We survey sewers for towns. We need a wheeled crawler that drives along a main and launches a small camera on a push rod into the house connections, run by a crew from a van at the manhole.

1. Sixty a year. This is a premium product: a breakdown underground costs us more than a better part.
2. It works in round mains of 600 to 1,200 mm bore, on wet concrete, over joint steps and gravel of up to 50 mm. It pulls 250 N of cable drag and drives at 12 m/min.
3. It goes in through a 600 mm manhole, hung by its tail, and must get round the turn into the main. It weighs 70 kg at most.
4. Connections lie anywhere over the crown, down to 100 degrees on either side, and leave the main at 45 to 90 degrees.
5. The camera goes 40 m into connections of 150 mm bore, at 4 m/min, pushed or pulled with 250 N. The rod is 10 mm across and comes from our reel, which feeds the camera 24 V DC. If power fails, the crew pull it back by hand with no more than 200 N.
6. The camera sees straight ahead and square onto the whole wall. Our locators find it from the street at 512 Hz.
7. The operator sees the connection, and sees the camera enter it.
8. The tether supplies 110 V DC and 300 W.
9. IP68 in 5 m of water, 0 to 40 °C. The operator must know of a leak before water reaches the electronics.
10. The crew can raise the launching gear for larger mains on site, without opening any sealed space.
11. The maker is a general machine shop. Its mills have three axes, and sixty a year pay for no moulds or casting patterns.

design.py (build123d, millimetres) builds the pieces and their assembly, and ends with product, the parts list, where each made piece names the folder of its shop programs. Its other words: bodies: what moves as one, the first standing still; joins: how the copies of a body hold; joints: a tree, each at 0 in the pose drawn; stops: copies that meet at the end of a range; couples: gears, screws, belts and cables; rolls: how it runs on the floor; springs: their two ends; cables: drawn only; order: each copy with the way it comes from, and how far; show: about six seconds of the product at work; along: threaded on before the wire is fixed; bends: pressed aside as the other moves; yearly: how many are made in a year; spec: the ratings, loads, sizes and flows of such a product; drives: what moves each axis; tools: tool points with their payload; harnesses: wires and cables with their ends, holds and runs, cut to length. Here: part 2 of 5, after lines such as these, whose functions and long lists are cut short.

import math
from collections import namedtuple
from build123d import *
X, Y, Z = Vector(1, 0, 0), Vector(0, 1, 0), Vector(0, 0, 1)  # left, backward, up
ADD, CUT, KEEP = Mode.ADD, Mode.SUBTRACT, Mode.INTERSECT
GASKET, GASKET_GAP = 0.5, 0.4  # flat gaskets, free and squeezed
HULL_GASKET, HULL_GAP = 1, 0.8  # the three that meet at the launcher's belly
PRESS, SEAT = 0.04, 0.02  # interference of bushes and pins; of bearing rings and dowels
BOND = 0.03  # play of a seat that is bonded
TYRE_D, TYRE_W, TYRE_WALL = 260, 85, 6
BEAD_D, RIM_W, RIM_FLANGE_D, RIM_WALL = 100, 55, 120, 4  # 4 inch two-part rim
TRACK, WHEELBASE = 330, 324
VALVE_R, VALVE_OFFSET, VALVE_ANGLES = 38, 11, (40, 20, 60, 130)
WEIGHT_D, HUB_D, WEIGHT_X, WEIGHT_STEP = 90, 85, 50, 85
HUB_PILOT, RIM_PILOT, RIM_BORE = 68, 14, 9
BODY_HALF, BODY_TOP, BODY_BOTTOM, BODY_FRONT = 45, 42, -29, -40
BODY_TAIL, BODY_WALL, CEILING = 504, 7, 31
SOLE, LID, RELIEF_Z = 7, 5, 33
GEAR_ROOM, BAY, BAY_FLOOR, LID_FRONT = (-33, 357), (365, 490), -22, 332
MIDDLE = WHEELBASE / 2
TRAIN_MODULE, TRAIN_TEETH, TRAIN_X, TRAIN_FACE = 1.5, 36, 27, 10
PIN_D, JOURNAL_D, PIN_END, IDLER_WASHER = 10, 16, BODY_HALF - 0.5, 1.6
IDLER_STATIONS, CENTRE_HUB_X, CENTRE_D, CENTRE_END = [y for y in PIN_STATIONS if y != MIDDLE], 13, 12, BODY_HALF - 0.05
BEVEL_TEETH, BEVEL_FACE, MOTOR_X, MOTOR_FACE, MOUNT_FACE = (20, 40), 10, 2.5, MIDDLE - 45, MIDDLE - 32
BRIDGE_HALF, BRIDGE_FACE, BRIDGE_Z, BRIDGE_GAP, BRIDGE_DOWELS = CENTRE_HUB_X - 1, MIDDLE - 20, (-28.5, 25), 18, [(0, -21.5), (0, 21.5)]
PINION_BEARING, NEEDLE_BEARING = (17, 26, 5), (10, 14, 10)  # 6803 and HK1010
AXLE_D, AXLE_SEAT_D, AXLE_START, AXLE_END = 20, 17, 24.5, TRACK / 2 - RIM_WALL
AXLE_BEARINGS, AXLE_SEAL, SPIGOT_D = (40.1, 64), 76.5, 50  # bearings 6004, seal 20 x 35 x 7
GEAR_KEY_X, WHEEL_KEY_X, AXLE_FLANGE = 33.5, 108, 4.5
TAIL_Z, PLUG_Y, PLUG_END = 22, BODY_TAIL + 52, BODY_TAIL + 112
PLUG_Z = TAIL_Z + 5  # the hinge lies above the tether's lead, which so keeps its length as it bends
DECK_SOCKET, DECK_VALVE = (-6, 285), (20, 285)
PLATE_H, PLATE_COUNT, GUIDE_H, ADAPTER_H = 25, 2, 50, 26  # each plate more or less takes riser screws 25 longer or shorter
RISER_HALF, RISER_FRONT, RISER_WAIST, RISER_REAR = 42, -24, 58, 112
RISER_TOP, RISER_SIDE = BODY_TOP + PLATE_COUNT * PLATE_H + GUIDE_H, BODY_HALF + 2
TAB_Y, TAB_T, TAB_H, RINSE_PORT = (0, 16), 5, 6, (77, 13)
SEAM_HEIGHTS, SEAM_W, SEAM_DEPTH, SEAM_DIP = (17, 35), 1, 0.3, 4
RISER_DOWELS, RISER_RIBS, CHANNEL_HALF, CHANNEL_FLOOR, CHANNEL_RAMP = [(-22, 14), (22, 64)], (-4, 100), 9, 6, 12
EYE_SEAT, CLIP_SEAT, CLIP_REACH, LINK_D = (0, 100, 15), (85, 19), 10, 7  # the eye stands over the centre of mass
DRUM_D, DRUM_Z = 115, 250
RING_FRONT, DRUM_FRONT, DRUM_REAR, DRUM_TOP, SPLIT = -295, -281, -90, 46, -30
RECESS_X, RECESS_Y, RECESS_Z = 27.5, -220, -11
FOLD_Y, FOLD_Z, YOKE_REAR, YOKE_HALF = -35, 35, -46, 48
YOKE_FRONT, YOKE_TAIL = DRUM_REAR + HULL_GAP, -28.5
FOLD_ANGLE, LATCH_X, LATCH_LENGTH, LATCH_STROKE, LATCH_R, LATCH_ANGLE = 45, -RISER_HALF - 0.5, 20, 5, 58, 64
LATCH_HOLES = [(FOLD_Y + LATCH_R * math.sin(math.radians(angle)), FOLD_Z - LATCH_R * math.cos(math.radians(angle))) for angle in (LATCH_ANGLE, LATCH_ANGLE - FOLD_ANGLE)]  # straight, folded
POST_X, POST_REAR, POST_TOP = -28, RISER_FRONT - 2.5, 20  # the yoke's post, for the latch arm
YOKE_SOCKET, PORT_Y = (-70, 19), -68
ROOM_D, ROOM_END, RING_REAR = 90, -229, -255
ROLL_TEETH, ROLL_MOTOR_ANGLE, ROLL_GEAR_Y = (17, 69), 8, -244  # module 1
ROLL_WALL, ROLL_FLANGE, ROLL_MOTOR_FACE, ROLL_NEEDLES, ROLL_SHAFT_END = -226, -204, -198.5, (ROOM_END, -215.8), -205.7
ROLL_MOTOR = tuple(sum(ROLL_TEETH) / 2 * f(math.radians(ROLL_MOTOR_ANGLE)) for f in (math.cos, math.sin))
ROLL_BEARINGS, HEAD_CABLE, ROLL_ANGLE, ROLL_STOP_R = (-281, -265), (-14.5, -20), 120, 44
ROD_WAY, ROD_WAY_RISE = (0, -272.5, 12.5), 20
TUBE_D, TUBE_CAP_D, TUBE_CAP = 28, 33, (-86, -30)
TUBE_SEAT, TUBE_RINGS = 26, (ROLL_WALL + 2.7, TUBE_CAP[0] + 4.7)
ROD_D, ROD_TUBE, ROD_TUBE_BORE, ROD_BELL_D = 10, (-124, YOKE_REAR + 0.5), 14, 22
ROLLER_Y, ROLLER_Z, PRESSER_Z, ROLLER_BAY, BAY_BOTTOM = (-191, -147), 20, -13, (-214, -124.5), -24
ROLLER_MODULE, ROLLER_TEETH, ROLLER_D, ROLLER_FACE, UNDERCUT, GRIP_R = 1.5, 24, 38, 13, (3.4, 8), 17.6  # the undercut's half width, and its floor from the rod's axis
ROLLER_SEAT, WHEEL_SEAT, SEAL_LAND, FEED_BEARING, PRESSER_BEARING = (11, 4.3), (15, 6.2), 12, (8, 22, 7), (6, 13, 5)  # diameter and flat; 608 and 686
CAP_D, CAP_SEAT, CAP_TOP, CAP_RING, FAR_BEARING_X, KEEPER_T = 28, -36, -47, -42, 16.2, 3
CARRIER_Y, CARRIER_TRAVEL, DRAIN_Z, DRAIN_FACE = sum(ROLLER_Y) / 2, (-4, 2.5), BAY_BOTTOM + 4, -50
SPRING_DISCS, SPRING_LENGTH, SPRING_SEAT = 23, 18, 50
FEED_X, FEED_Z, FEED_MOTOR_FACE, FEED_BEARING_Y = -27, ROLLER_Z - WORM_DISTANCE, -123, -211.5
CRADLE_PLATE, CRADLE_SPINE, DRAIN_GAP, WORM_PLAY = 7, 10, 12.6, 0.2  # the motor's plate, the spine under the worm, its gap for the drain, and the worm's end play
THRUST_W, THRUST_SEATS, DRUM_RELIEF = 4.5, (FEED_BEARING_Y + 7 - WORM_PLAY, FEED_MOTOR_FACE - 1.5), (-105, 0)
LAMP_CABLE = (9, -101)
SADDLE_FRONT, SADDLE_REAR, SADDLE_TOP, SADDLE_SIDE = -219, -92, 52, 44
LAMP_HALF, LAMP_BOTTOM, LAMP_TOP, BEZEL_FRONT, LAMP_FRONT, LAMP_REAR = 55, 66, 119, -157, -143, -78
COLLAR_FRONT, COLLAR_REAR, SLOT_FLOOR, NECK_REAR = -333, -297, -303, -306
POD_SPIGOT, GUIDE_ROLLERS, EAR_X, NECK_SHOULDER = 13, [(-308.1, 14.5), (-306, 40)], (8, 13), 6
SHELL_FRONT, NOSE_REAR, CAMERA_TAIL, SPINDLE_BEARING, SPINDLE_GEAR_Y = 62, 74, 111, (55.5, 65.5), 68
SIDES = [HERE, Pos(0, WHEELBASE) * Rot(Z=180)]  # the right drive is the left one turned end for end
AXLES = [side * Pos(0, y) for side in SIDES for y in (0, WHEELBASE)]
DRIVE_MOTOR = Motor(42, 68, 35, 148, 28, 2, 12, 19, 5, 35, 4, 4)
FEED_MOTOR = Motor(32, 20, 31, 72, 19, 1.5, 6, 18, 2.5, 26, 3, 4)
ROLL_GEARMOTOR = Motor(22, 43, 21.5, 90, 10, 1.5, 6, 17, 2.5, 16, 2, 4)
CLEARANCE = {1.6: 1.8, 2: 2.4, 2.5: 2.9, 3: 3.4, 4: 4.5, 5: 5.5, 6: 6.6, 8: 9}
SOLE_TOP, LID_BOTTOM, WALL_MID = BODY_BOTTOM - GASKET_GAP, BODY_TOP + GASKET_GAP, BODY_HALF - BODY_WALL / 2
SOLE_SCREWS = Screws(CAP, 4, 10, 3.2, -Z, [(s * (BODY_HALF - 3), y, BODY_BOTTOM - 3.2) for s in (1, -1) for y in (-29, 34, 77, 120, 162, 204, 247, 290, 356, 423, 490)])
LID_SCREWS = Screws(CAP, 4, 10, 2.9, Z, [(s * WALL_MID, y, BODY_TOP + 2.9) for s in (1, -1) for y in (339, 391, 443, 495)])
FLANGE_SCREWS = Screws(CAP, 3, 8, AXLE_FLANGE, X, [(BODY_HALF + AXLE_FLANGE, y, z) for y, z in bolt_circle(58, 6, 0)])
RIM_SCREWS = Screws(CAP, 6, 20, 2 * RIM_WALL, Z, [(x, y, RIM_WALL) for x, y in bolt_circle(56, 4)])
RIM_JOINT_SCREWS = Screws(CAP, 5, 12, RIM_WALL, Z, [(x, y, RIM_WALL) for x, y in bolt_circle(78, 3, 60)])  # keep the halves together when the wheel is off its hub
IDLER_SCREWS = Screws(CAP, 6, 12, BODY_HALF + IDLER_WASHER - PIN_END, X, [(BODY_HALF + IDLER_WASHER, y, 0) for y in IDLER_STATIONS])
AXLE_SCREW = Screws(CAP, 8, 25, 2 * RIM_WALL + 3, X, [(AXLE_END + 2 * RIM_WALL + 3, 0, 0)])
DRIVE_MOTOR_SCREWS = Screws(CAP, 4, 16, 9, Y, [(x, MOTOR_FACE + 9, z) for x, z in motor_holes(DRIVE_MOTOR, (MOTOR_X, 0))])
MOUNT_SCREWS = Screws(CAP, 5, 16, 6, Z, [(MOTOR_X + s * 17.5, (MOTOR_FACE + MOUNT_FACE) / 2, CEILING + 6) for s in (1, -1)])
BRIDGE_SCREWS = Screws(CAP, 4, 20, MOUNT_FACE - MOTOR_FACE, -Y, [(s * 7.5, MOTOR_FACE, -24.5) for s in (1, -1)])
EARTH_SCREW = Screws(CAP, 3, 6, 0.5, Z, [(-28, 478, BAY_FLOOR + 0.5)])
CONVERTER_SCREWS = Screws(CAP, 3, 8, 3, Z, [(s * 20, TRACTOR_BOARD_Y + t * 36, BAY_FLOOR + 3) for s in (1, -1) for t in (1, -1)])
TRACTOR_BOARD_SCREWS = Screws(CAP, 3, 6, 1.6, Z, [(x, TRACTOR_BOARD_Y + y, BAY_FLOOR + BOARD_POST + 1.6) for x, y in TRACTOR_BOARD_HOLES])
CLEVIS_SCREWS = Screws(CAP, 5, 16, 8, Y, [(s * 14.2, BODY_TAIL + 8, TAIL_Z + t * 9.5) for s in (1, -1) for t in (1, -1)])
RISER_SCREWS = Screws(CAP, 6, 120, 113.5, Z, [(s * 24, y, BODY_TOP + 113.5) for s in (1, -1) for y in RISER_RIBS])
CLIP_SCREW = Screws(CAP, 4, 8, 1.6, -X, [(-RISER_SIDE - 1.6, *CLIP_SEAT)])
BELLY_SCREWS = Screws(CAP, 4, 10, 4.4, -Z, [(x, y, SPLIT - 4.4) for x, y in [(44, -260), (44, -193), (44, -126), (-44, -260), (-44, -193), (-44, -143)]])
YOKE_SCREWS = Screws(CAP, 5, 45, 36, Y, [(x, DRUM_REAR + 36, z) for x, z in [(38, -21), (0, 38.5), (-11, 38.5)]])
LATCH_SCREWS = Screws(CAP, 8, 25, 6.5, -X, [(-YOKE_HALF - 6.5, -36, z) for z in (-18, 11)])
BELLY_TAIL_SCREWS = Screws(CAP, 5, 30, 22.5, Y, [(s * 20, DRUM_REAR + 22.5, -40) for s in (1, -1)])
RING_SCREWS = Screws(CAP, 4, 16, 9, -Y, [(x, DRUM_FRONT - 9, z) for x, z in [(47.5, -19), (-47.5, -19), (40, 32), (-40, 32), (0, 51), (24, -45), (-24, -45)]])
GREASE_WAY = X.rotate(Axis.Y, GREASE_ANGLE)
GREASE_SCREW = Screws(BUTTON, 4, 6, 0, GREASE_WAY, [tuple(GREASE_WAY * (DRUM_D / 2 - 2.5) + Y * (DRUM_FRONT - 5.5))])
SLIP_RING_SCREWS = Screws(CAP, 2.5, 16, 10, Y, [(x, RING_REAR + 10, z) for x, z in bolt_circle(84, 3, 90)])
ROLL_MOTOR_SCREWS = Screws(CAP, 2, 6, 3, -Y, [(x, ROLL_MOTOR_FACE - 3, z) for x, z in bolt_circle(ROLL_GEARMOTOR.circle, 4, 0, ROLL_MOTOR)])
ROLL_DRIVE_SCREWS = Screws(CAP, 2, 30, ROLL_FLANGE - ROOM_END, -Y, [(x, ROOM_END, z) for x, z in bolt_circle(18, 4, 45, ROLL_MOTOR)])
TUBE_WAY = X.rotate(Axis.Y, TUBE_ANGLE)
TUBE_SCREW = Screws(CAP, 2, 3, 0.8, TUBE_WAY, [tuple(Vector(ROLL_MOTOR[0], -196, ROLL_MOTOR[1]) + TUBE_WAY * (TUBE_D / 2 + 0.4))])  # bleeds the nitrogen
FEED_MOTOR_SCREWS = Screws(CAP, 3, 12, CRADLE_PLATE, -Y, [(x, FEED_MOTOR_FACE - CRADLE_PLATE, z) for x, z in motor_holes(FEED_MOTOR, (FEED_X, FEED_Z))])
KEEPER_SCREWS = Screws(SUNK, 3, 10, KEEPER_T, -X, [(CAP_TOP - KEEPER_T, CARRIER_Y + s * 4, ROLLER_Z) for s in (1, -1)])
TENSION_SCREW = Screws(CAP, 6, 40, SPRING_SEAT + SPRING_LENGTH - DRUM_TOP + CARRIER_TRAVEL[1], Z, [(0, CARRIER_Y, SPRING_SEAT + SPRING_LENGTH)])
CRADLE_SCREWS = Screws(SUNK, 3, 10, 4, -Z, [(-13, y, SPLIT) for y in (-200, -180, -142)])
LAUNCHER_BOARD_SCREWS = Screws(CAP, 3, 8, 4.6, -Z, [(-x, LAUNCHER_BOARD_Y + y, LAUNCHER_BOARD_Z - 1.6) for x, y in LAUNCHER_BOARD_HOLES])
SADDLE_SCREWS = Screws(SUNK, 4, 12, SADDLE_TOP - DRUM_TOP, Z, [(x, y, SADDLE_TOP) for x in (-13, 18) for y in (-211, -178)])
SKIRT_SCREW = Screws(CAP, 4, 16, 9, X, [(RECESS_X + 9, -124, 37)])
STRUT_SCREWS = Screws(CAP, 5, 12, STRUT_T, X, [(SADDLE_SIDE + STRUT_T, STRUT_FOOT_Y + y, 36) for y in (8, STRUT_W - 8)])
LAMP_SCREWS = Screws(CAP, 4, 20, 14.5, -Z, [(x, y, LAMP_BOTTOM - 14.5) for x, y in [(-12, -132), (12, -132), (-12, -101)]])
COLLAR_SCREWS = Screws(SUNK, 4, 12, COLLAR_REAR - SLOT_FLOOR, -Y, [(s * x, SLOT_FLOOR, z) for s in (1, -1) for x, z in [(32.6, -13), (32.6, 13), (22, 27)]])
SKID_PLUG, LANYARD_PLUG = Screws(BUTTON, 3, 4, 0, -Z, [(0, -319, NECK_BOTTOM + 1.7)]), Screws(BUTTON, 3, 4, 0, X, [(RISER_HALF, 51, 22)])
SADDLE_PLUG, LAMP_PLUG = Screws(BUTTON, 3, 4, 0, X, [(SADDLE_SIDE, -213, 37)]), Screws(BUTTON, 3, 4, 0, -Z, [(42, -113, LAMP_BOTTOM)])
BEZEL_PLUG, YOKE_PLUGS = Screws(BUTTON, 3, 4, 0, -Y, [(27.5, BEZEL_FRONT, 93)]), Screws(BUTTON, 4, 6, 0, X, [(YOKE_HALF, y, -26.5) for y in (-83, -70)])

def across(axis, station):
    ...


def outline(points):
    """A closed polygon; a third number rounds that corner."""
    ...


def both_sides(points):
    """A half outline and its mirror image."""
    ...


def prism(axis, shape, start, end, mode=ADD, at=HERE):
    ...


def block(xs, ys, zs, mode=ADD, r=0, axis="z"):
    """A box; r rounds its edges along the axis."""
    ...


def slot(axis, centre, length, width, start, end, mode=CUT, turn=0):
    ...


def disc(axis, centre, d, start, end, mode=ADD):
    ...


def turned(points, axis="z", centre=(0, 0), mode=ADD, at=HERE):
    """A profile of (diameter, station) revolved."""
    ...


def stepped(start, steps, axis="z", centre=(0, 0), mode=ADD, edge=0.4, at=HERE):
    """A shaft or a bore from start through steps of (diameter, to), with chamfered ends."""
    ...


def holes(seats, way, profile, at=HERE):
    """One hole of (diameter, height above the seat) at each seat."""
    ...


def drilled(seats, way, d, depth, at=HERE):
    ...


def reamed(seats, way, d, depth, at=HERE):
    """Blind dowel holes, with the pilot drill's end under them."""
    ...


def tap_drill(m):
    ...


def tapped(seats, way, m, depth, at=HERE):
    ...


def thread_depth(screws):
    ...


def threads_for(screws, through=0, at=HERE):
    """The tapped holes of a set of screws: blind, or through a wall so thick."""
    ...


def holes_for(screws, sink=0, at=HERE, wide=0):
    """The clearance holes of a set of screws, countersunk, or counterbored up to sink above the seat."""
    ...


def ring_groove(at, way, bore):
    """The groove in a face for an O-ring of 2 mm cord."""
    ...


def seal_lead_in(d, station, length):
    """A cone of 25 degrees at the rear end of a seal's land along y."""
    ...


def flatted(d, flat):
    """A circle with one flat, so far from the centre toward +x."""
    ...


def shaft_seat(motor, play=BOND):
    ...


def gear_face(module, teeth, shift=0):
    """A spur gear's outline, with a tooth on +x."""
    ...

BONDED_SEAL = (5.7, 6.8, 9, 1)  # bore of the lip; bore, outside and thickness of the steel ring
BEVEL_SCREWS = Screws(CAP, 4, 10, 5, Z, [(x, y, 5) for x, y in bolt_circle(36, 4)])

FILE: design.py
def make_slip_ring_stator():
    with BuildPart() as stator:
        turned([(72.4, 0), (89, 0), (89, 10), (72.4, 10)], "y")
        holes_for(SLIP_RING_SCREWS, at=Pos(0, -RING_REAR))
    return stator.part


def make_slip_ring_rotor():
    with BuildPart() as rotor:
        turned([(60.08, 0), (65, 0), (65, 0.5), (72, 0.5), (72, 10), (65, 10), (65, 11), (60.08, 11)], "y")
    return rotor.part


def make_capsule_stator():
    with BuildPart() as stator:
        stepped(57, [(12.4, NOSE_REAR + 3), (16, NOSE_REAR + 4)], "y", edge=0.2)
        disc("y", (0, 0), 7.06, 57, 67, CUT)
    return stator.part


def make_capsule_rotor():
    with BuildPart() as rotor:
        stepped(52, [(6.96, 67)], "y", edge=0.2)
    return rotor.part


def make_camera_module():
    """A barrel camera looking along +z."""
    with BuildPart() as camera:
        stepped(-16, [(13.96, 0)], edge=0.4)
        turned([(0, 0), (11, 0), (6, -1.5), (0, -0.8)], mode=CUT)
    return camera.part


# ======== Tractor
def make_tractor_body():
    inside = BODY_HALF - BODY_WALL
    with BuildPart() as body:
        block((-BODY_HALF, BODY_HALF), (BODY_FRONT, BODY_TAIL), (BODY_BOTTOM, BODY_TOP), r=2)
        block((-inside, inside), GEAR_ROOM, (BODY_BOTTOM, CEILING - 1.7), CUT, 6.5)
        for ys in zip([GEAR_ROOM[0], *[y + 7 for y in RISER_RIBS]], [*[y - 7 for y in RISER_RIBS], GEAR_ROOM[1]]):  # two ribs keep the riser's threads blind
            block((-inside, inside), ys, (0, CEILING), CUT, 6.5)
        block((1 - inside, inside - 1), BAY, (BAY_FLOOR, BODY_TOP), CUT, 8.5)
        block((-24, 24), (342, 385), (14, BODY_TOP), CUT, 8.5)  # cable way between the rooms
        for axle in AXLES:
            stepped(inside, [(36, BODY_HALF - 5), (SPIGOT_D, BODY_HALF)], "x", mode=CUT, edge=(0, 0.6), at=axle)
            threads_for(FLANGE_SCREWS, at=axle)
        for side in SIDES:
            holes([(BODY_HALF, y, 0) for y in IDLER_STATIONS], X, [(PIN_D, 0), (PIN_D, -BODY_WALL)], side)
            holes_for(MOUNT_SCREWS, 7, side * Pos(0, 0, -BONDED_SEAL[3]))
            stepped(inside, [(CENTRE_D, BODY_HALF - 2.3), (CENTRE_D + 2.5, BODY_HALF)], "x", (MIDDLE, 0), CUT, (0, 0.3), side)  # the centre shaft, and its O-ring
        for screws in (SOLE_SCREWS, LID_SCREWS, CLEVIS_SCREWS, RISER_SCREWS):
            threads_for(screws)
        for screws in (CONVERTER_SCREWS, EARTH_SCREW):  # the sole gasket shuts the holes in the bay's floor
            threads_for(screws, BAY_FLOOR - BODY_BOTTOM)
        holes([(x, y, BAY_FLOOR) for x, y, _ in TRACTOR_BOARD_SCREWS.seats], Z, [(3, 0), (3, BODY_BOTTOM - BAY_FLOOR)])
        reamed([(*c, BODY_TOP) for c in RISER_DOWELS], Z, 6, 6)
        disc("z", DECK_SOCKET, 12, CEILING, BODY_TOP, CUT)  # M12 x 1.5
        disc("z", DECK_VALVE, 8, CEILING, BODY_TOP, CUT)  # M8
        tapped([(0, BODY_FRONT, RELIEF_Z)], -Y, 8, 9.5)
        disc("y", (0, TAIL_Z), 12, BAY[1], BODY_TAIL, CUT)  # gland M12 x 1.5
    return body.part


def screw_notches(screws, height):
    """Recesses for the heads that open to the cover's sides."""
    for x, y, z in screws.seats:
        slot("z", (x + math.copysign(5, x), y), 19, 9, z, height)
    holes_for(screws)


def make_sole_plate():
    bottom = SOLE_TOP - SOLE
    with BuildPart() as plate:
        block((-BODY_HALF, BODY_HALF), (BODY_FRONT, BODY_TAIL), (bottom, SOLE_TOP), r=2)
        for y, s in ((BODY_FRONT, 1), (BODY_TAIL, -1)):
            prism("x", [(y, bottom), (y + 5 * s, bottom), (y, bottom + 5)], -BODY_HALF, BODY_HALF, CUT)
        block((-30, 30), (MIDDLE - 20, MIDDLE + 20), (SOLE_TOP - 2, SOLE_TOP), CUT, 8.5)  # clears the bevel wheels
        screw_notches(SOLE_SCREWS, bottom)
    return plate.part


def make_sole_gasket():
    inside = BODY_HALF - BODY_WALL
    with BuildPart() as gasket:
        block((-BODY_HALF, BODY_HALF), (BODY_FRONT, BODY_TAIL), (0, GASKET), r=2)
        block((-inside, inside), GEAR_ROOM, (0, GASKET), CUT, 6.5)
        holes([(x, y, GASKET) for x, y, _ in SOLE_SCREWS.seats], Z, [(4.2, 0), (4.2, -GASKET)])
    return gasket.part


def make_bay_lid():
    top = LID_BOTTOM + LID
    with BuildPart() as lid:
        block((-BODY_HALF, BODY_HALF), (LID_FRONT, BODY_TAIL), (LID_BOTTOM, top), r=2)
        screw_notches(LID_SCREWS, top)
    return lid.part


def make_lid_gasket():
    with BuildPart() as gasket:
        block((-BODY_HALF, BODY_HALF), (LID_FRONT, BODY_TAIL), (0, GASKET), r=2)
        block((-37, 37), (LID_FRONT + 9, BAY[1]), (0, GASKET), CUT, 8.5)
        holes([(x, y, GASKET) for x, y, _ in LID_SCREWS.seats], Z, [(4.2, 0), (4.2, -GASKET)])
    return gasket.part


def make_axle_housing():
    """It slides by hand over the bearings' outer rings, so that no force crosses the balls; retaining compound keeps them from creeping."""
    seat, end, d = BODY_HALF - 5, AXLE_SEAL + 8.5, SPIGOT_D - 0.04
    with BuildPart() as housing:
        stepped(seat + 0.1, [(d, seat + 1.6), (SPIGOT_D - 2.4, seat + 3.6), (d, BODY_HALF), (67, BODY_HALF + AXLE_FLANGE), (SPIGOT_D, end)], "x", edge=0.5)
        stepped(seat + 0.1, [(42 + SEAT, AXLE_BEARINGS[1] + 12.1), (35, AXLE_SEAL + 7), (26, end)], "x", mode=CUT, edge=0.5)  # the lip holds the seal against the gas and shields it from grit
        holes_for(FLANGE_SCREWS)
    return housing.part


def make_axle():
    with BuildPart() as axle:
        stepped(AXLE_START, [(AXLE_SEAT_D - 0.02, TRAIN_X - 1.1), (16.2, TRAIN_X), (AXLE_SEAT_D - 0.02, AXLE_BEARINGS[0]), (AXLE_D + SEAT / 2, AXLE_BEARINGS[0] + 12),
                             (25, AXLE_BEARINGS[1]), (AXLE_D + SEAT / 2, WEIGHT_STEP + 1), (AXLE_D - 0.04, AXLE_END)], "x")
        slot("z", (GEAR_KEY_X, 0), 12, 5, AXLE_SEAT_D / 2 - 3, AXLE_D)
        slot("z", (WHEEL_KEY_X, 0), 32, 6, AXLE_D / 2 - 3.5, AXLE_D)
        threads_for(AXLE_SCREW)
    return axle.part


AXLE_GEAR_KEYWAY, WHEEL_KEYWAY, ROLLER_KEYWAY, ROLL_KEYWAY = (5, 10.8), (6, 12.8), (4, 7.8), (4, 26.8)  # width, depth from the axis; DIN 6885


def keyway(sizes, start, end):
    block((0, sizes[1]), (-sizes[0] / 2, sizes[0] / 2), (start, end), CUT)


def make_axle_gear():
    length = AXLE_BEARINGS[0] - TRAIN_X
    with BuildPart() as gear:
        prism("z", gear_face(TRAIN_MODULE, TRAIN_TEETH), 0, TRAIN_FACE)
        disc("z", (0, 0), 26.5, TRAIN_FACE, length)
        stepped(0, [(AXLE_SEAT_D, length)], mode=CUT)
        keyway(AXLE_GEAR_KEYWAY, 0, length)
    return gear.part


def make_idler_gear():
    with BuildPart() as gear:
        prism("z", gear_face(TRAIN_MODULE, TRAIN_TEETH), 0, TRAIN_FACE)
        stepped(0, [(JOURNAL_D + 4, TRAIN_FACE)], mode=CUT)
    return gear.part


def make_centre_gear():
    with BuildPart() as gear:
        prism("z", gear_face(TRAIN_MODULE, TRAIN_TEETH), 0, TRAIN_FACE)
        stepped(CENTRE_HUB_X - TRAIN_X, [(25.97, 0)], edge=(0.4, 0))  # the hub carries the bevel wheel between two bushes
        stepped(CENTRE_HUB_X - TRAIN_X, [(CENTRE_D + 4, TRAIN_FACE)], mode=CUT)
        holes_for(BEVEL_SCREWS, 5)
    return gear.part


def make_idler_pin():
    """A screw from outside draws the journal's shoulder against the wall, which so takes the tooth load's moment; compound seals the spigot."""
    with BuildPart() as pin:
        stepped(TRAIN_X - 1.7, [(JOURNAL_D + 3.5, TRAIN_X - 0.1), (JOURNAL_D - 0.04, BODY_HALF - BODY_WALL), (PIN_D - BOND, PIN_END)])
        tapped([(0, 0, PIN_END)], Z, IDLER_SCREWS.m, thread_depth(IDLER_SCREWS))
    return pin.part


def make_motor_mount():
    """Its feet are screwed to the deck and its lower edge to the bridge, so that it cannot rock."""
    (bottom, top), (_, outside, width) = BRIDGE_Z, PINION_BEARING
    with BuildPart() as mount:
        prism("y", [(MOTOR_X + x, *rest) for x, *rest in both_sides([(22.5, bottom, 8), (22.5, CEILING), (12.5, CEILING), (12.5, top, 4.5)])], MOTOR_FACE, MOUNT_FACE)
        stepped(MOTOR_FACE, [(DRIVE_MOTOR.pilot + 0.1, MOTOR_FACE + 2.2), (23, MOUNT_FACE - width), (outside, MOUNT_FACE)], "y", (MOTOR_X, 0), CUT, 0)
        for centre in BRIDGE_DOWELS:
            disc("y", centre, 4 + SEAT, MOTOR_FACE, MOUNT_FACE, CUT)
        holes_for(DRIVE_MOTOR_SCREWS, 4, wide=7.4)
        holes_for(BRIDGE_SCREWS)
        threads_for(MOUNT_SCREWS)
    return mount.part


def make_bevel_bridge():
    """It ties the two motor mounts into one frame, and carries the pinions' noses and the middle of the centre shaft: the tooth loads stay within it."""
    (bottom, top), end, face = BRIDGE_Z, MIDDLE - MOUNT_FACE, MIDDLE - BRIDGE_FACE
    with BuildPart() as bridge:
        prism("x", Pos(MIDDLE, 0) * outline(both_sides([(end, bottom), (end, -BRIDGE_GAP), (face, -BRIDGE_GAP, 4.5), (face, BRIDGE_GAP, 4.5), (end, BRIDGE_GAP), (end, top)])), -BRIDGE_HALF, BRIDGE_HALF)
        stepped(-BRIDGE_HALF, [(CENTRE_D, BRIDGE_HALF)], "x", (MIDDLE, 0), CUT)
        for side in SIDES:
            stepped(BRIDGE_FACE, [(NEEDLE_BEARING[1], BRIDGE_FACE + NEEDLE_BEARING[2] + 0.5)], "y", (MOTOR_X, 0), CUT, (0.4, 0), side)
            reamed([(x, MOUNT_FACE, z) for x, z in BRIDGE_DOWELS], -Y, 4, 5, side)
            threads_for(BRIDGE_SCREWS, at=side)
    return bridge.part


def make_axle_extension():
    """The axle extension; z = 0 is the wheel's middle."""
    start, step = WEIGHT_X - TRACK / 2, WEIGHT_STEP - TRACK / 2
    with BuildPart() as weight:
        turned([(0, start), (WEIGHT_D - 3, start), (WEIGHT_D, start + 1.5), (WEIGHT_D, step - 1), (WEIGHT_D - 2, step), (HUB_D, step),
                (HUB_D, -2 * RIM_WALL - 2), (HUB_D - 2, -2 * RIM_WALL - 1), (HUB_PILOT - 0.1, -2 * RIM_WALL - 1), (HUB_PILOT - 0.1, -RIM_WALL - 1), (HUB_PILOT - 2.1, -RIM_WALL), (0, -RIM_WALL)])
        stepped(start, [(70, start + 5), (SPIGOT_D + 3, step + 2), (AXLE_D, step + 44), (28, -RIM_WALL)], mode=CUT, edge=0.8)
        keyway(WHEEL_KEYWAY, step + 2, step + 44)
        threads_for(RIM_SCREWS)
    return weight.part


def rim_half(web):
    half, inside = RIM_W / 2, BEAD_D - 2 * RIM_WALL
    turned([(0, 0), (BEAD_D - 1, 0), (BEAD_D, 0.5), (BEAD_D, half), (RIM_FLANGE_D, half, 1.5), (RIM_FLANGE_D, half + 5, 3), (RIM_FLANGE_D - 12, half + 5, 4),
            (inside, half - 2, 6), (inside, web, 2), (0, web)])
    holes([(x, y, RIM_WALL) for x, y, _ in RIM_SCREWS.seats], Z, [(CLEARANCE[6], 0), (CLEARANCE[6], -RIM_WALL)])


def make_inner_rim():
    with BuildPart() as rim:
        rim_half(2 * RIM_WALL)
        stepped(0, [(RIM_PILOT, RIM_WALL), (HUB_PILOT, 2 * RIM_WALL)], mode=CUT, edge=(0, 0.5))
        for x, y, _ in RIM_JOINT_SCREWS.seats:
            disc("z", (x, y), RIM_JOINT_SCREWS.m, 0, 2 * RIM_WALL, CUT)
    return rim.part


def make_outer_rim():
    with BuildPart() as rim:
        rim_half(RIM_WALL)
        stepped(-3, [(RIM_PILOT - 0.1, 0)], edge=(0.5, 0))
        disc("z", (0, 0), RIM_BORE, -3, RIM_WALL, CUT)
        holes_for(RIM_JOINT_SCREWS)
        slot("z", (VALVE_R + 10, 0), 31, 11, 0, VALVE_OFFSET + 5.5)  # the valve lies in a notch from the joint face
    return rim.part


def make_hub_cap():
    with BuildPart() as washer:
        stepped(0, [(36, 3)], edge=(0, 1))
        disc("z", (0, 0), 8.5, 0, 3, CUT)
    return washer.part


def make_plug_clevis():
    with BuildPart() as clevis:
        prism("x", [(BODY_TAIL, TAIL_Z - 15), (PLUG_Y + 14, TAIL_Z - 15), (PLUG_Y + 14, PLUG_Z + 15, 18), (BODY_TAIL, PLUG_Z + 15)], -27, 27)
        block((-19.5, 19.5), (BODY_TAIL + 8, PLUG_END), (0, BODY_TOP), CUT)
        disc("y", (0, TAIL_Z), 19, BODY_TAIL, PLUG_Y, CUT)
        disc("x", (PLUG_Y, PLUG_Z), 8.1, -27, 27, CUT)
        holes_for(CLEVIS_SCREWS)
    return clevis.part


def make_plug_body():
    with BuildPart() as plug:
        prism("x", [(PLUG_Y - 12, TAIL_Z - 15, 11.9), (PLUG_END, TAIL_Z - 15, 2), (PLUG_END, TAIL_Z + 15, 2), (PLUG_Y - 12, TAIL_Z + 15, 11.9)], -27, 27)
        block((-8.3, 8.3), (BODY_TAIL, PLUG_END - 30), (0, BODY_TOP), CUT)
        for s in (1, -1):  # the shoulders rest on the clevis's square corners
            block((s * 19.3, s * 27), (BODY_TAIL, PLUG_Y + 14), (0, BODY_TOP), CUT)
        disc("x", (PLUG_Y, PLUG_Z), 6, -27, 27, CUT)  # M6
        holes([(0, PLUG_END, TAIL_Z)], Y, [(20, 0), (20, -15), (18.5, -15), (18.5, -18), (8, -21.15), (8, -30)])
    return plug.part


# ======== Height plates and adapter, plain spacers outside the hull; z = 0 is the underside of each
def riser_block(height):
    prism("z", both_sides([(RISER_HALF, RISER_FRONT, 4), (RISER_HALF, RISER_WAIST, 8.5), (RISER_SIDE, RISER_WAIST + 10, 14), (RISER_SIDE, RISER_REAR, 14)]), 0, height)
    holes([(x, y, height) for x, y, _ in RISER_SCREWS.seats], Z, [(CLEARANCE[RISER_SCREWS.m], 0), (CLEARANCE[RISER_SCREWS.m], -height)])
    drilled([(*c, 0) for c in RISER_DOWELS], -Z, 6.1, 7)


def height_plate(height):
    riser_block(height)
    reamed([(*c, height) for c in RISER_DOWELS], Z, 6, 6)


AXIS_HEIGHT = DRUM_Z - TYRE_D / 2 - RISER_TOP  # of the push rod, from the adapter's underside


def make_height_plate():
    with BuildPart() as plate:
        height_plate(PLATE_H)
        chamfer(plate.faces().sort_by(Axis.Z)[-1].outer_wire().edges(), 0.8)
    return plate.part


def seam_lines():
    """The seams on either side of the guide plate, which dip as at the adapter's tab: the side's x, and the line's corners."""
    return [line for z in SEAM_HEIGHTS for line in (
        (RISER_HALF, [(RISER_FRONT, z), (TAB_Y[0], z), (TAB_Y[0], z - SEAM_DIP), (TAB_Y[1], z - SEAM_DIP), (TAB_Y[1], z), (RISER_WAIST - 3, z)]),
        (RISER_SIDE, [(RISER_WAIST + 8, z), (RISER_REAR - 8, z)]))]


def make_guide_plate():
    """The top plate. In its channel the push rod runs straight, or sags when the launcher folds; two holes in its side take the fold latch."""
    with BuildPart() as plate:
        height_plate(GUIDE_H)
        drilled([(-RISER_HALF, y, GUIDE_H + AXIS_HEIGHT + z) for y, z in LATCH_HOLES], -X, 8.2, LATCH_STROKE + 1)
        prism("z", both_sides([(13, RISER_FRONT - 3), (13, RISER_FRONT), (CHANNEL_HALF, RISER_FRONT + 14, 30), (CHANNEL_HALF, RISER_REAR - 14, 30), (13, RISER_REAR)]), CHANNEL_FLOOR, GUIDE_H, CUT)
        prism("x", [(0, 0), (30, 0), (0, 10)], -CHANNEL_HALF, CHANNEL_HALF, CUT, Pos(0, RISER_REAR - 18, CHANNEL_FLOOR) * Rot(X=-CHANNEL_RAMP))
        for s in (1, -1):
            block((s * (RISER_HALF - TAB_T - 0.2), s * RISER_SIDE), (TAB_Y[0] - 0.2, TAB_Y[1] + 0.2), (GUIDE_H - TAB_H - 0.2, GUIDE_H), CUT, 2.2)
            for x, corners in seam_lines():  # engraved on one plate, which the channel would part if it were three
                for a, b in zip(corners, corners[1:]):
                    slot("x", ((a[0] + b[0]) / 2, (a[1] + b[1]) / 2), math.dist(a, b) + SEAM_W, SEAM_W, *sorted((s * x, s * (x - SEAM_DEPTH))), turn=90 * (a[0] == b[0]))
    return plate.part

def make_adapter():
    hinge, reach, fold = AXIS_HEIGHT + FOLD_Z, FOLD_Y - YOKE_REAR, math.radians(FOLD_ANGLE)
    stop = [(FOLD_Y - 10, hinge + (reach - 10 * math.cos(fold)) / math.sin(fold), 8), (FOLD_Y - (reach - (ADAPTER_H - hinge) * math.sin(fold)) / math.cos(fold), ADAPTER_H)]  # meets the folded yoke
    with BuildPart() as adapter:
        riser_block(ADAPTER_H)
        prism("x", [(RISER_FRONT, ADAPTER_H - 3), (RISER_FRONT + 3, ADAPTER_H), (RISER_FRONT, ADAPTER_H)], -RISER_HALF, RISER_HALF, CUT)
        prism("x", [(RISER_FRONT, hinge - 10), (FOLD_Y - 10, hinge - 10, 9.9), *stop, (RISER_FRONT + 3, ADAPTER_H)], -16, 16)
        stepped(-16, [(8, -12), (6, 12), (8, 16)], "x", (FOLD_Y, hinge), CUT)  # M6, between seats for the shoulders
        for s in (1, -1):
            prism("z", [(s * RISER_HALF, TAB_Y[0]), (s * RISER_HALF, TAB_Y[1]), (s * (RISER_HALF - TAB_T), TAB_Y[1], 2.2), (s * (RISER_HALF - TAB_T), TAB_Y[0], 2.2)], -TAB_H, 0)
        holes_for(RISER_SCREWS, 14, Pos(0, 0, -RISER_TOP))
        slot("z", (0, EYE_SEAT[1] + 20), 75, 35, EYE_SEAT[2], ADAPTER_H, turn=90)
        disc("z", EYE_SEAT[:2], 8, 0, ADAPTER_H, CUT)  # M8
        holes([(RISER_SIDE, *RINSE_PORT)], X, [(8, 0), (8, -9), (tap_drill(8), -9), (tap_drill(8), -50), (0, -50 - 0.3 * tap_drill(8))])
        drilled([(0, RINSE_PORT[0], 0)], -Z, 4, RINSE_PORT[1])  # water from the nipple washes the rod
        for screw in (CLIP_SCREW, LANYARD_PLUG):
            threads_for(screw)
    return adapter.part


# ======== Launcher
def side_recess(start, end):
    block((RECESS_X, DRUM_D), (start, end), (RECESS_Z, DRUM_D), CUT)


def make_folding_yoke():
    with BuildPart() as yoke:
        prism("x", [(YOKE_FRONT, -DRUM_D / 2), (-52, -DRUM_D / 2, 40), (RISER_FRONT, -40), (RISER_FRONT, YOKE_TAIL), (YOKE_REAR, YOKE_TAIL), (YOKE_REAR, FOLD_Z - 10),
                    (FOLD_Y + 10, FOLD_Z - 10, 9.9), (FOLD_Y + 10, FOLD_Z + 10, 9.9), (YOKE_FRONT, FOLD_Z + 10)], -YOKE_HALF, YOKE_HALF)
        prism("y", [(-YOKE_HALF, YOKE_TAIL - 1), (POST_X + 6, YOKE_TAIL - 1), (POST_X + 6, YOKE_TAIL), (POST_X, YOKE_TAIL, 4.3), (POST_X, POST_TOP - 7), (POST_X - 7, POST_TOP), (-YOKE_HALF, POST_TOP)],
              YOKE_REAR, POST_REAR)
        threads_for(LATCH_SCREWS, YOKE_HALF + POST_X)
        disc("y", (0, 0), DRUM_D - 1, YOKE_FRONT, 0, KEEP)
        side_recess(YOKE_FRONT, 0)
        block((31, DRUM_D), (DRUM_REAR + YOKE_SCREWS.grip, 0), (YOKE_TAIL, 0), CUT, 6.3, "y")  # the side screw's head lies open
        for xs in ((-16.2, 16.2), (-RECESS_X, -DRUM_D)):
            block(xs, (YOKE_REAR, 0), (POST_TOP, DRUM_D), CUT)
        disc("x", (FOLD_Y, FOLD_Z), 12, -RECESS_X, RECESS_X, CUT)
        block((-44, 22), (YOKE_FRONT, YOKE_REAR - 4), (-25, 30), CUT, 8.5, "y")
        stepped(YOKE_REAR - 4, [(ROD_BELL_D, YOKE_REAR)], "y", mode=CUT, edge=(0.8, 0))
        disc("x", YOKE_SOCKET, 12, -YOKE_HALF, -40, CUT)
        disc("x", (PORT_Y, ROLL_MOTOR[1]), 9, 21, RECESS_X, CUT)
        holes_for(YOKE_SCREWS, 12)
        holes_for(BELLY_TAIL_SCREWS, 45)
        threads_for(YOKE_PLUGS)
    return yoke.part


def make_latch_arm():
    """It carries the index plunger beside the guide plate, which has a hole for each end of the fold."""
    (y, z), outside, r = LATCH_HOLES[0], LATCH_X - LATCH_LENGTH, 10
    with BuildPart() as arm:
        prism("x", [(YOKE_REAR, YOKE_TAIL, 6), (POST_REAR, YOKE_TAIL, 10), (y + r + 1, z - 7, r), (y + r + 1, POST_TOP + 1, r), (YOKE_REAR, POST_TOP + 1, 6)], outside, -YOKE_HALF)
        disc("x", (y, z), 2 * r, -YOKE_HALF, LATCH_X)
        disc("x", (y, z), 12, outside, LATCH_X, CUT)  # M12 x 1.5
        holes_for(LATCH_SCREWS, 9)
    return arm.part


def make_yoke_gasket():
    with BuildPart() as gasket:
        disc("z", (0, 0), DRUM_D - 1, 0, HULL_GASKET)
        prism("z", [(-YOKE_HALF, -60), (YOKE_HALF, -60), (YOKE_HALF, RECESS_Z), (RECESS_X, RECESS_Z), (RECESS_X, FOLD_Z + 10), (-YOKE_HALF, FOLD_Z + 10)], 0, HULL_GASKET, KEEP)
        block((-44, 22), (-25, 30), (0, HULL_GASKET), CUT, 8.5)
        holes([(x, z, HULL_GASKET) for x, _, z in YOKE_SCREWS.seats + BELLY_TAIL_SCREWS.seats], Z, [(5.5, 0), (5.5, -HULL_GASKET)])
    return gasket.part


DRUM_VALVE = (RECESS_X, LAMP_CABLE[1], 38)
ROLL_BORE = [(ROOM_D, ROOM_END), (58, ROOM_END + 4), (52, ROOM_END + 7), (18, ROLLER_BAY[0] + 9)]


def make_launcher_housing():
    with BuildPart() as housing:
        disc("y", (0, 0), DRUM_D, DRUM_FRONT, DRUM_REAR)
        block((-DRUM_D, DRUM_D), (DRUM_FRONT, DRUM_REAR), (-DRUM_D, SPLIT), CUT)
        block((-DRUM_D, DRUM_D), (RECESS_Y, DRUM_REAR), (DRUM_TOP, DRUM_D), CUT)
        block((RECESS_X, DRUM_D), (RECESS_Y, 0), (RECESS_Z, DRUM_D), CUT, 3.2, "x")
        # roll drive
        stepped(DRUM_FRONT, ROLL_BORE, "y", mode=CUT, edge=(0.6, 0))
        stepped(DRUM_FRONT, [(22.4, ROOM_END), (NEEDLE_BEARING[1] + PRESS + SEAT, ROLL_WALL), (TUBE_SEAT, RECESS_Y)], "y", ROLL_MOTOR, CUT, (0, 0.6))
        holes_for(ROLL_DRIVE_SCREWS)
        # wet roller bay, dry worm room, motor room
        block((-9, 9), ROLLER_BAY, (BAY_BOTTOM, DRUM_TOP), CUT, 8.5)
        slot("z", (0, CARRIER_Y), 68, 12.6, BAY_BOTTOM - 2.3, BAY_BOTTOM, turn=90)  # the pressure rollers sink in when they are let down
        stepped(ROLLER_BAY[1] - 6, [(15, ROD_TUBE[0]), (18, -117)], "y", mode=CUT, edge=0)
        block((-35, -17), (-218, -105), (SPLIT, ROLLER_Z + 22), CUT, 8.5)
        block((-38, -17), (-218, -105), (SPLIT, 3), CUT, 6.5)
        block((-38, -8), (-218, -105), (SPLIT, SPLIT + 4), CUT, 6.5)
        for front, roof in ((-136, 8), (-129, 30)):
            prism("z", [(-44, front, 8.5), (-10.5, front, 8.5), (-10.5, -118), (22, -118, 8.5), (22, DRUM_REAR), (-44, DRUM_REAR)], SPLIT, roof, CUT)
        for y in ROLLER_Y:
            floor = FAR_BEARING_X + FEED_BEARING[2]
            disc("x", (y, ROLLER_Z), CAP_D + 2, -DRUM_D / 2, CAP_TOP + 1, CUT)
            stepped(CAP_TOP + 1, [(CAP_D, CAP_SEAT), (FEED_BEARING[1] - SEAT / 2, floor), (17, floor + 0.6)], "x", (y, ROLLER_Z), CUT, (0.7, 0))
        slot("x", (CARRIER_Y, ROLLER_Z), 61, 17, -DRUM_D / 2, CAP_TOP)  # for the keeper
        stepped(-DRUM_D / 2, [(14, DRAIN_FACE), (10, -9)], "x", (CARRIER_Y, DRAIN_Z), CUT, 0)
        disc("x", DRUM_RELIEF, 8, -DRUM_D, -40, CUT)  # M8
        disc("z", LAMP_CABLE, 8, 30, DRUM_TOP, CUT)
        tapped([DRUM_VALVE], X, 8, 9)
        disc("x", DRUM_VALVE[1:], 3.3, LAMP_CABLE[0], RECESS_X, CUT)
        for screws in (BELLY_SCREWS, YOKE_SCREWS, RING_SCREWS, CRADLE_SCREWS, LAUNCHER_BOARD_SCREWS, SADDLE_SCREWS, SKIRT_SCREW, KEEPER_SCREWS):
            threads_for(screws)
    return housing.part


def make_belly_shell():
    top = SPLIT - HULL_GAP
    with BuildPart() as shell:
        disc("y", (0, 0), DRUM_D, DRUM_FRONT, DRUM_REAR)
        block((-48.4, 48.4), (DRUM_FRONT, DRUM_REAR), (-DRUM_D, top), KEEP)
        disc("y", (0, 0), ROOM_D + 0.2, DRUM_FRONT, ROOM_END, CUT)
        for half, floor in ((36, -41), (30, -46), (22, -50.5), (13, -53.5)):  # room for the board
            block((-half, half), (ROOM_END - 12, DRUM_REAR - 13), (floor, top), CUT, 6.5)
        holes_for(BELLY_SCREWS, 12)
        threads_for(BELLY_TAIL_SCREWS)
        threads_for(RING_SCREWS)
    return shell.part


def make_belly_gasket():
    with BuildPart() as gasket:
        block((-48.4, 48.4), (DRUM_FRONT, DRUM_REAR), (0, HULL_GASKET))
        block((-36, 36), (DRUM_FRONT - 10, DRUM_REAR - 13), (0, HULL_GASKET), CUT, 6.5)
        holes([(x, y, HULL_GASKET) for x, y, _ in BELLY_SCREWS.seats], Z, [(4.2, 0), (4.2, -HULL_GASKET)])
    return gasket.part


def make_roll_gasket():
    with BuildPart() as gasket:
        disc("z", (0, 0), DRUM_D, 0, HULL_GASKET)
        disc("z", (0, 0), ROOM_D, 0, HULL_GASKET, CUT)
        holes([(x, z, HULL_GASKET) for x, _, z in RING_SCREWS.seats], Z, [(4.2, 0), (4.2, -HULL_GASKET)])
    return gasket.part


def make_roll_housing():
    flange = DRUM_FRONT - HULL_GAP
    with BuildPart() as housing:
        turned([(0, RING_FRONT), (DRUM_D - 6, RING_FRONT), (DRUM_D - 6, RING_FRONT + 3), (DRUM_D, RING_FRONT + 3, 2.5), (DRUM_D, flange), (ROOM_D - 0.04, flange),
                (ROOM_D - 0.04, RING_REAR - 0.6), (ROOM_D - 1.24, RING_REAR), (0, RING_REAR)], "y")
        stepped(RING_FRONT, [(80, ROLL_BEARINGS[0] - 1), (78 - SEAT / 2, ROLL_BEARINGS[0] + 10), (73, ROLL_BEARINGS[1]), (78 - SEAT / 2, RING_REAR)], "y", mode=CUT, edge=0.5)
        swing = ROLL_ANGLE - math.degrees(0.5 / ROLL_STOP_R)
        with BuildSketch(across("y", RING_FRONT)):  # groove of the stop pin, on whose ends the roll finds its zero
            SlotArc(Edge.make_circle(ROLL_STOP_R, start_angle=-90 - swing, end_angle=swing - 90), 5)
        extrude(amount=-3, mode=CUT)
        holes_for(RING_SCREWS, 6)
        threads_for(SLIP_RING_SCREWS)
        threads_for(GREASE_SCREW)
        holes(GREASE_SCREW.seats, GREASE_WAY, [(8.5, 3), (8.5, 0)])
    return housing.part


def make_roll_sleeve():
    clip = ROLL_GEAR_Y + 10
    with BuildPart() as sleeve:
        stepped(COLLAR_REAR - 1, [(77.96, COLLAR_REAR + 6), (65, ROLL_BEARINGS[0]), (60 - SEAT, ROLL_GEAR_Y), (49.94, clip), (47, clip + 2.15), (49.94, ROOM_END + 6)], "y", edge=(0.5, 0))
        for d, y in ((65, ROLL_BEARINGS[0]), (49.94, ROOM_END + 6)):
            seal_lead_in(d, y, 1.7)
        disc("y", (0, 6), 32, COLLAR_REAR - 1, 0, CUT)  # the rod's way lies toward the funnel, and climbs to the guide rollers
        stepped(-50, [(20, 0)], "y", mode=CUT, edge=0, at=Pos(ROD_WAY) * Rot(X=-ROD_WAY_RISE))
        disc("y", HEAD_CABLE, 6, COLLAR_REAR - 1, -250, CUT)
        block((HEAD_CABLE[0] - 5, HEAD_CABLE[0] + 5), (-256, -245), (-30, -15), CUT, 3.2)
        slot("z", (0, ROLL_GEAR_Y + 5), 8, 4, -30, -22.5, turn=90)
        threads_for(COLLAR_SCREWS._replace(grip=COLLAR_SCREWS.grip - 1), 7)
    return sleeve.part


def make_roll_gear():
    with BuildPart() as gear:
        prism("z", gear_face(1, ROLL_TEETH[1]), 0, 10)
        stepped(0, [(50, 10)], mode=CUT)
        keyway(ROLL_KEYWAY, 0, 10)
    return gear.part


ROLL_PINION_Y, ROLL_SOCKET, JACK_THREAD = ROLL_GEAR_Y + 11, 10.3, 6  # the teeth's rear face
ROLL_JOURNAL = (ROLL_PINION_Y - ROLL_SHAFT_END, ROLL_PINION_Y - ROOM_END + 0.5)


def make_roll_pinion(stock=0):
    """Cut on its own shaft, which runs in two needle bearings; stock is left for grinding. An M6 screw in its nose jacks it off the gearmotor's shaft."""
    end, shoulder = ROLL_JOURNAL
    with BuildPart() as pinion:
        prism("z", gear_face(1, ROLL_TEETH[0]), 0, 10)
        stepped(end, [(NEEDLE_BEARING[0] - SEAT + stock, shoulder), (13, 0)], edge=(0.4, 0))
        disc("z", (0, 0), tap_drill(6), end, 10, CUT)
        disc("z", (0, 0), 6, 10 - JACK_THREAD, 10, CUT)
        prism("z", shaft_seat(ROLL_GEARMOTOR, 0.08), end, end + ROLL_SOCKET, CUT)
    return pinion.part


def make_pinion_carrier():
    """Its front needle bearing stands out, and centres it in the housing's wall."""
    with BuildPart() as carrier:
        stepped(ROLL_WALL, [(22.2, ROLL_FLANGE)], "y", ROLL_MOTOR, edge=0.2)
        stepped(ROLL_WALL, [(NEEDLE_BEARING[1], ROLL_FLANGE)], "y", ROLL_MOTOR, CUT, 0.3)
        holes_for(ROLL_DRIVE_SCREWS)
    return carrier.part


def make_roll_motor_flange():
    with BuildPart() as flange:
        stepped(ROLL_FLANGE - 1.5, [(NEEDLE_BEARING[1] - BOND, ROLL_FLANGE), (22.2, ROLL_MOTOR_FACE)], "y", ROLL_MOTOR, edge=0.3)
        disc("y", ROLL_MOTOR, ROLL_GEARMOTOR.pilot + BOND, ROLL_WALL, ROLL_MOTOR_FACE, CUT)
        holes_for(ROLL_MOTOR_SCREWS, 5)
        threads_for(ROLL_DRIVE_SCREWS, ROLL_MOTOR_FACE - ROLL_FLANGE)
    return flange.part


def make_motor_tube():
    with BuildPart() as tube:
        stepped(ROLL_WALL, [(TUBE_SEAT - 0.04, RECESS_Y + 3.5), (TUBE_D, TUBE_CAP[0] - 0.25), (TUBE_SEAT - 0.04, TUBE_CAP[0] + 8)], "y", ROLL_MOTOR, edge=0.3)
        for y in TUBE_RINGS:
            turned([(TUBE_SEAT - 1.6, y - 0.7), (TUBE_D, y - 0.7), (TUBE_D, y + 0.7), (TUBE_SEAT - 1.6, y + 0.7)], "y", ROLL_MOTOR, CUT)
        disc("y", ROLL_MOTOR, 22.5, ROLL_WALL, 0, CUT)
        threads_for(TUBE_SCREW, 4)
        holes(TUBE_SCREW.seats, TUBE_WAY, [(5, 0), (5, -TUBE_SCREW.grip)])
    return tube.part


def make_tube_cap():
    with BuildPart() as cap:
        stepped(TUBE_CAP[0], [(TUBE_CAP_D, TUBE_CAP[1])], "y", ROLL_MOTOR, edge=(1, 3))
        stepped(TUBE_CAP[0], [(TUBE_SEAT, TUBE_CAP[0] + 8.5), (20, TUBE_CAP[1] - 16)], "y", ROLL_MOTOR, CUT, (0.4, 0))
        block((0, RECESS_X), TUBE_CAP, (-20, 30), CUT)
        disc("x", (PORT_Y, ROLL_MOTOR[1]), 9, RECESS_X, ROLL_MOTOR[0], CUT)
    return cap.part


def make_cable_nipple():
    with BuildPart() as nipple:
        stepped(-1.5, [(12, 0), (9 + PRESS, 10.5)], edge=0.3)
        stepped(-1.5, [(6.5, 10.5)], mode=CUT)
    return nipple.part


def make_rod_tube():
    """Its rear end is belled for the rod's bend at the fold."""
    (front, rear), bell = ROD_TUBE, ROD_BELL_D - 0.04
    with BuildPart() as tube:
        stepped(front, [(17.96, rear - 13), (bell, YOKE_REAR - 3), (ROD_BELL_D - 2.3, YOKE_REAR - 1), (bell, rear)], "y", edge=0.3)
        turned([(0, front), (ROD_TUBE_BORE + 2, front), (ROD_TUBE_BORE, front + 2), (ROD_TUBE_BORE, rear - 13, 180), (ROD_TUBE_BORE + 3, rear - 1), (ROD_TUBE_BORE + 4.5, rear), (0, rear)], "y", mode=CUT)
    return tube.part


def make_drain_tube():
    """Leads the roller bay's water and grit out across the dry worm room."""
    with BuildPart() as tube:
        stepped(9, [(10 - BOND, -DRAIN_FACE), (13, 1.5 - DRAIN_FACE)], edge=0.3)
        disc("z", (0, 0), 8, 0, DRUM_D, CUT)
    return tube.part


ROLLER_JOURNALS = [(FEED_BEARING[0] + SEAT / 2, CAP_SEAT - FEED_BEARING[2], CAP_SEAT), (SEAL_LAND, -17.2, -10.2), (FEED_BEARING[0] - SEAT / 2, 8.6, FAR_BEARING_X + FEED_BEARING[2] - 1.2)]  # ground


def make_roller_shaft(stock=0):
    """It steps down from its cap on, and so draws out of wheel, seals and roller. Cones of 20 degrees lead both lands into their seals; stock is left for grinding."""
    (near, start, shoulder), (land, first, last), (far, step, tip) = ((d + stock, *span) for d, *span in ROLLER_JOURNALS)
    wheel, roller, lead = WHEEL_SEAT[0] - 0.12, ROLLER_SEAT[0] - 0.2, stock * 4 / 3
    with BuildPart() as shaft:
        turned([(0, start), (near - 0.8, start), (near, start + 0.4), (near, shoulder), (11, shoulder), (11, shoulder + 1), (wheel, shoulder + 1), (wheel, first - 0.8), (wheel - 1.6, first),
                (land, first), (land, last - lead), (roller, last + 1.6), (roller, step - 0.8), (roller - 1.6, step), (far, step), (far, tip - lead), (far - stock - 0.9, tip + 1.2), (0, tip + 1.2)])
        block((WHEEL_SEAT[1] - 0.06, 9), (-9, 9), (shoulder, first), CUT)
        block((ROLLER_SEAT[1] - 0.1, 9), (-9, 9), (last + 1.2, step), CUT)
    return shaft.part


def make_feed_roller():
    """Its toothed flanks are hollowed to the rod, which they bear on over 3.1 mm each: 610 N of spring make 1,250 N on the four. The undercut stays clear of the rod through all the carrier's travel."""
    (half, deep), r = UNDERCUT, ROD_D / 2
    with BuildPart() as roller:
        prism("z", gear_face(ROLLER_MODULE, ROLLER_TEETH), -ROLLER_FACE / 2, ROLLER_FACE / 2)
        disc("z", (0, 0), ROLLER_D, -ROLLER_FACE / 2, ROLLER_FACE / 2, KEEP)  # the short tips let the rod's plug pass
        hub = [(0, 8.8), (24.2, 8.8), (25, 8.4), (25, ROLLER_FACE / 2, 0.8), (30, ROLLER_FACE / 2)]  # it shields the seals
        turned(hub + [(d, -z, *round_off) for d, z, *round_off in reversed(hub)])
        Torus(ROLLER_Z, r, mode=CUT)
        turned([(2 * ROLLER_Z, half), (2 * (ROLLER_Z - deep), half, 2.2), (2 * (ROLLER_Z - deep), -half, 2.2), (2 * ROLLER_Z, -half)], mode=CUT)
        prism("z", flatted(*ROLLER_SEAT), -9, 9, CUT)
    return roller.part


def grooved_roller(d, half, bore):
    stepped(-half, [(d, half)])
    Torus(d / 2 - 1 + ROD_D / 2 + 0.2, ROD_D / 2 + 0.2, mode=CUT)
    disc("z", (0, 0), bore, -half, half, CUT)


def make_pressure_roller():
    with BuildPart() as roller:
        grooved_roller(2 - 2 * PRESSER_Z - ROD_D, 5.3, PRESSER_BEARING[1] - SEAT / 2)
    return roller.part


def make_guide_roller():
    with BuildPart() as roller:
        grooved_roller(8.5, EAR_X[0] - 0.2, 4.1)
    return roller.part


def make_roller_carrier():
    """It hangs by its stirrup from the tension screw. As the rod wears, the screw is turned on until the spring is 18 high again; nine turns back let it down, and the rod's plug passes."""
    bottom, top = BAY_BOTTOM - CARRIER_TRAVEL[0], DRUM_TOP - CARRIER_TRAVEL[1]
    with BuildPart() as carrier:
        block((-8.6, 8.6), (ROLLER_BAY[0] + 0.4, ROLLER_BAY[1] - 0.4), (bottom, -6.5), r=8.1)
        prism("x", Pos(CARRIER_Y, 0) * outline(both_sides([(12, bottom), (12, -6.5), (5, -6.5, 6.3), (5, top)])), -8.6, 8.6)
        prism("y", both_sides([(6.8, -6.5, 6.3), (6.8, top - 7, 4.2)]), CARRIER_Y - 12, CARRIER_Y + 12, CUT)
        threads_for(TENSION_SCREW, 12)
        for y in ROLLER_Y:
            block((-5.5, 5.5), (y - 11, y + 11), (BAY_BOTTOM, 0), CUT, 2.2)
            disc("x", (y, PRESSER_Z), 6 - SEAT, -9, 9, CUT)
    return carrier.part


def make_pressure_spring():
    """Discs of 12.5 x 6.2 x 0.7 in series, as fitted."""
    pitch, (bore, outside, thick) = SPRING_LENGTH / SPRING_DISCS, (6.2, 12.5, 0.7)
    with BuildPart() as stack:
        turned([(bore, 0), (outside, 0), (outside, SPRING_LENGTH), (bore, SPRING_LENGTH)])
        for k in range(1, SPRING_DISCS):
            mouth, root = (outside, bore + thick) if k % 2 else (bore, outside - thick)
            turned([(mouth, (k + 1) * pitch - thick), (root, k * pitch), (mouth, (k - 1) * pitch + thick)], mode=CUT)
    return stack.part


def make_shaft_plug():
    """The cap that holds a roller shaft by its bearing. Drawn by its thread, it brings both out, and rollers and carrier lift out of the bay."""
    d, floor = CAP_D - BOND, CAP_SEAT - FEED_BEARING[2]
    with BuildPart() as plug:
        stepped(CAP_TOP, [(d, CAP_RING - 1), (CAP_D - 2.4, CAP_RING + 1), (d, CAP_SEAT)], edge=(0.8, 0.5))
        stepped(CAP_TOP - 4, [(10, CAP_TOP)], edge=(0.5, 0))
        stepped(floor - 0.5, [(17, floor), (FEED_BEARING[1] - SEAT, CAP_SEAT)], mode=CUT, edge=(0, 0.4))
        tapped([(0, 0, CAP_TOP - 4)], -Z, 3, 4.2)
    return plug.part


def make_plug_keeper():
    with BuildPart() as keeper:
        slot("x", (CARRIER_Y, ROLLER_Z), 60, 16, CAP_TOP - KEEPER_T, CAP_TOP, ADD)
        for y in ROLLER_Y:
            disc("x", (y, ROLLER_Z), 10.5, CAP_TOP - KEEPER_T, CAP_TOP, CUT)
        holes_for(KEEPER_SCREWS)
    return keeper.part


def make_worm_cradle():
    """Its spine keeps motor and bearing in line under the worm's thrust."""
    plate, front, lip = FEED_MOTOR_FACE - CRADLE_PLATE, FEED_BEARING_Y - 1, THRUST_SEATS[0]
    with BuildPart() as cradle:
        block((-36, -8.5), (front, plate), (SPLIT, SPLIT + 4))
        prism("z", [(FEED_X - 9, lip), (FEED_X + 9, lip), (FEED_X + 9, plate, 4.2), (FEED_X + 14, plate), (FEED_X + 14, FEED_MOTOR_FACE), (FEED_X - 9, FEED_MOTOR_FACE)], SPLIT, SPLIT + CRADLE_SPINE)
        block((FEED_X - 9, FEED_X + 9), (CARRIER_Y - DRAIN_GAP / 2, CARRIER_Y + DRAIN_GAP / 2), (SPLIT + 4, SPLIT + CRADLE_SPINE), CUT)
        block((FEED_X - 14, FEED_X + 14), (plate, FEED_MOTOR_FACE), (SPLIT, FEED_Z + 13))
        block((FEED_X - 9, FEED_X + 9), (front, lip), (SPLIT, FEED_Z + 9))
        stepped(front, [(13 + BOND, FEED_BEARING_Y + 5.2), (6.5, lip)], "y", (FEED_X, FEED_Z), CUT, 0)
        disc("y", (FEED_X, FEED_Z), FEED_MOTOR.pilot + 0.1, plate, FEED_MOTOR_FACE, CUT)
        for x, _, z in FEED_MOTOR_SCREWS.seats:  # ways for the key
            disc("y", (x, z), 5, front, lip, CUT)
        holes_for(FEED_MOTOR_SCREWS)
        holes_for(CRADLE_SCREWS)
    return cradle.part


# ======== Upper camera and lamp unit
def make_saddle():
    with BuildPart() as saddle:
        block((-33, RECESS_X), (SADDLE_FRONT, SADDLE_REAR), (DRUM_TOP, SADDLE_TOP))
        prism("y", [(RECESS_X, 29), (SADDLE_SIDE, 29), (SADDLE_SIDE, SADDLE_TOP - 6), (SADDLE_SIDE - 6, SADDLE_TOP), (RECESS_X, SADDLE_TOP)], SADDLE_FRONT, -112)
        block((-20, 20), (-140, SADDLE_REAR), (SADDLE_TOP, LAMP_BOTTOM), r=5)
        disc("z", LAMP_CABLE, 8, DRUM_TOP, LAMP_BOTTOM, CUT)
        ring_groove((*LAMP_CABLE, DRUM_TOP), -Z, 11)
        ring_groove((*LAMP_CABLE, LAMP_BOTTOM), Z, 11)
        stepped(DRUM_TOP, [(6.5, SPRING_SEAT), (13.5, SADDLE_TOP)], centre=(0, CARRIER_Y), mode=CUT, edge=0)
        slot("z", (0, ROLLER_Y[0] - 4), 26, 13, DRUM_TOP, SADDLE_TOP, turn=90)  # to hose out the roller bay
        holes_for(SADDLE_SCREWS)
        holes_for(SKIRT_SCREW, 8)
        holes_for(LAMP_SCREWS, 6)
        threads_for(STRUT_SCREWS)
        threads_for(SADDLE_PLUG)
    return saddle.part


def lamp_section():
    return both_sides([(LAMP_HALF - 8, LAMP_BOTTOM, 4), (LAMP_HALF, LAMP_BOTTOM + 8, 4), (LAMP_HALF, LAMP_TOP, 7)])
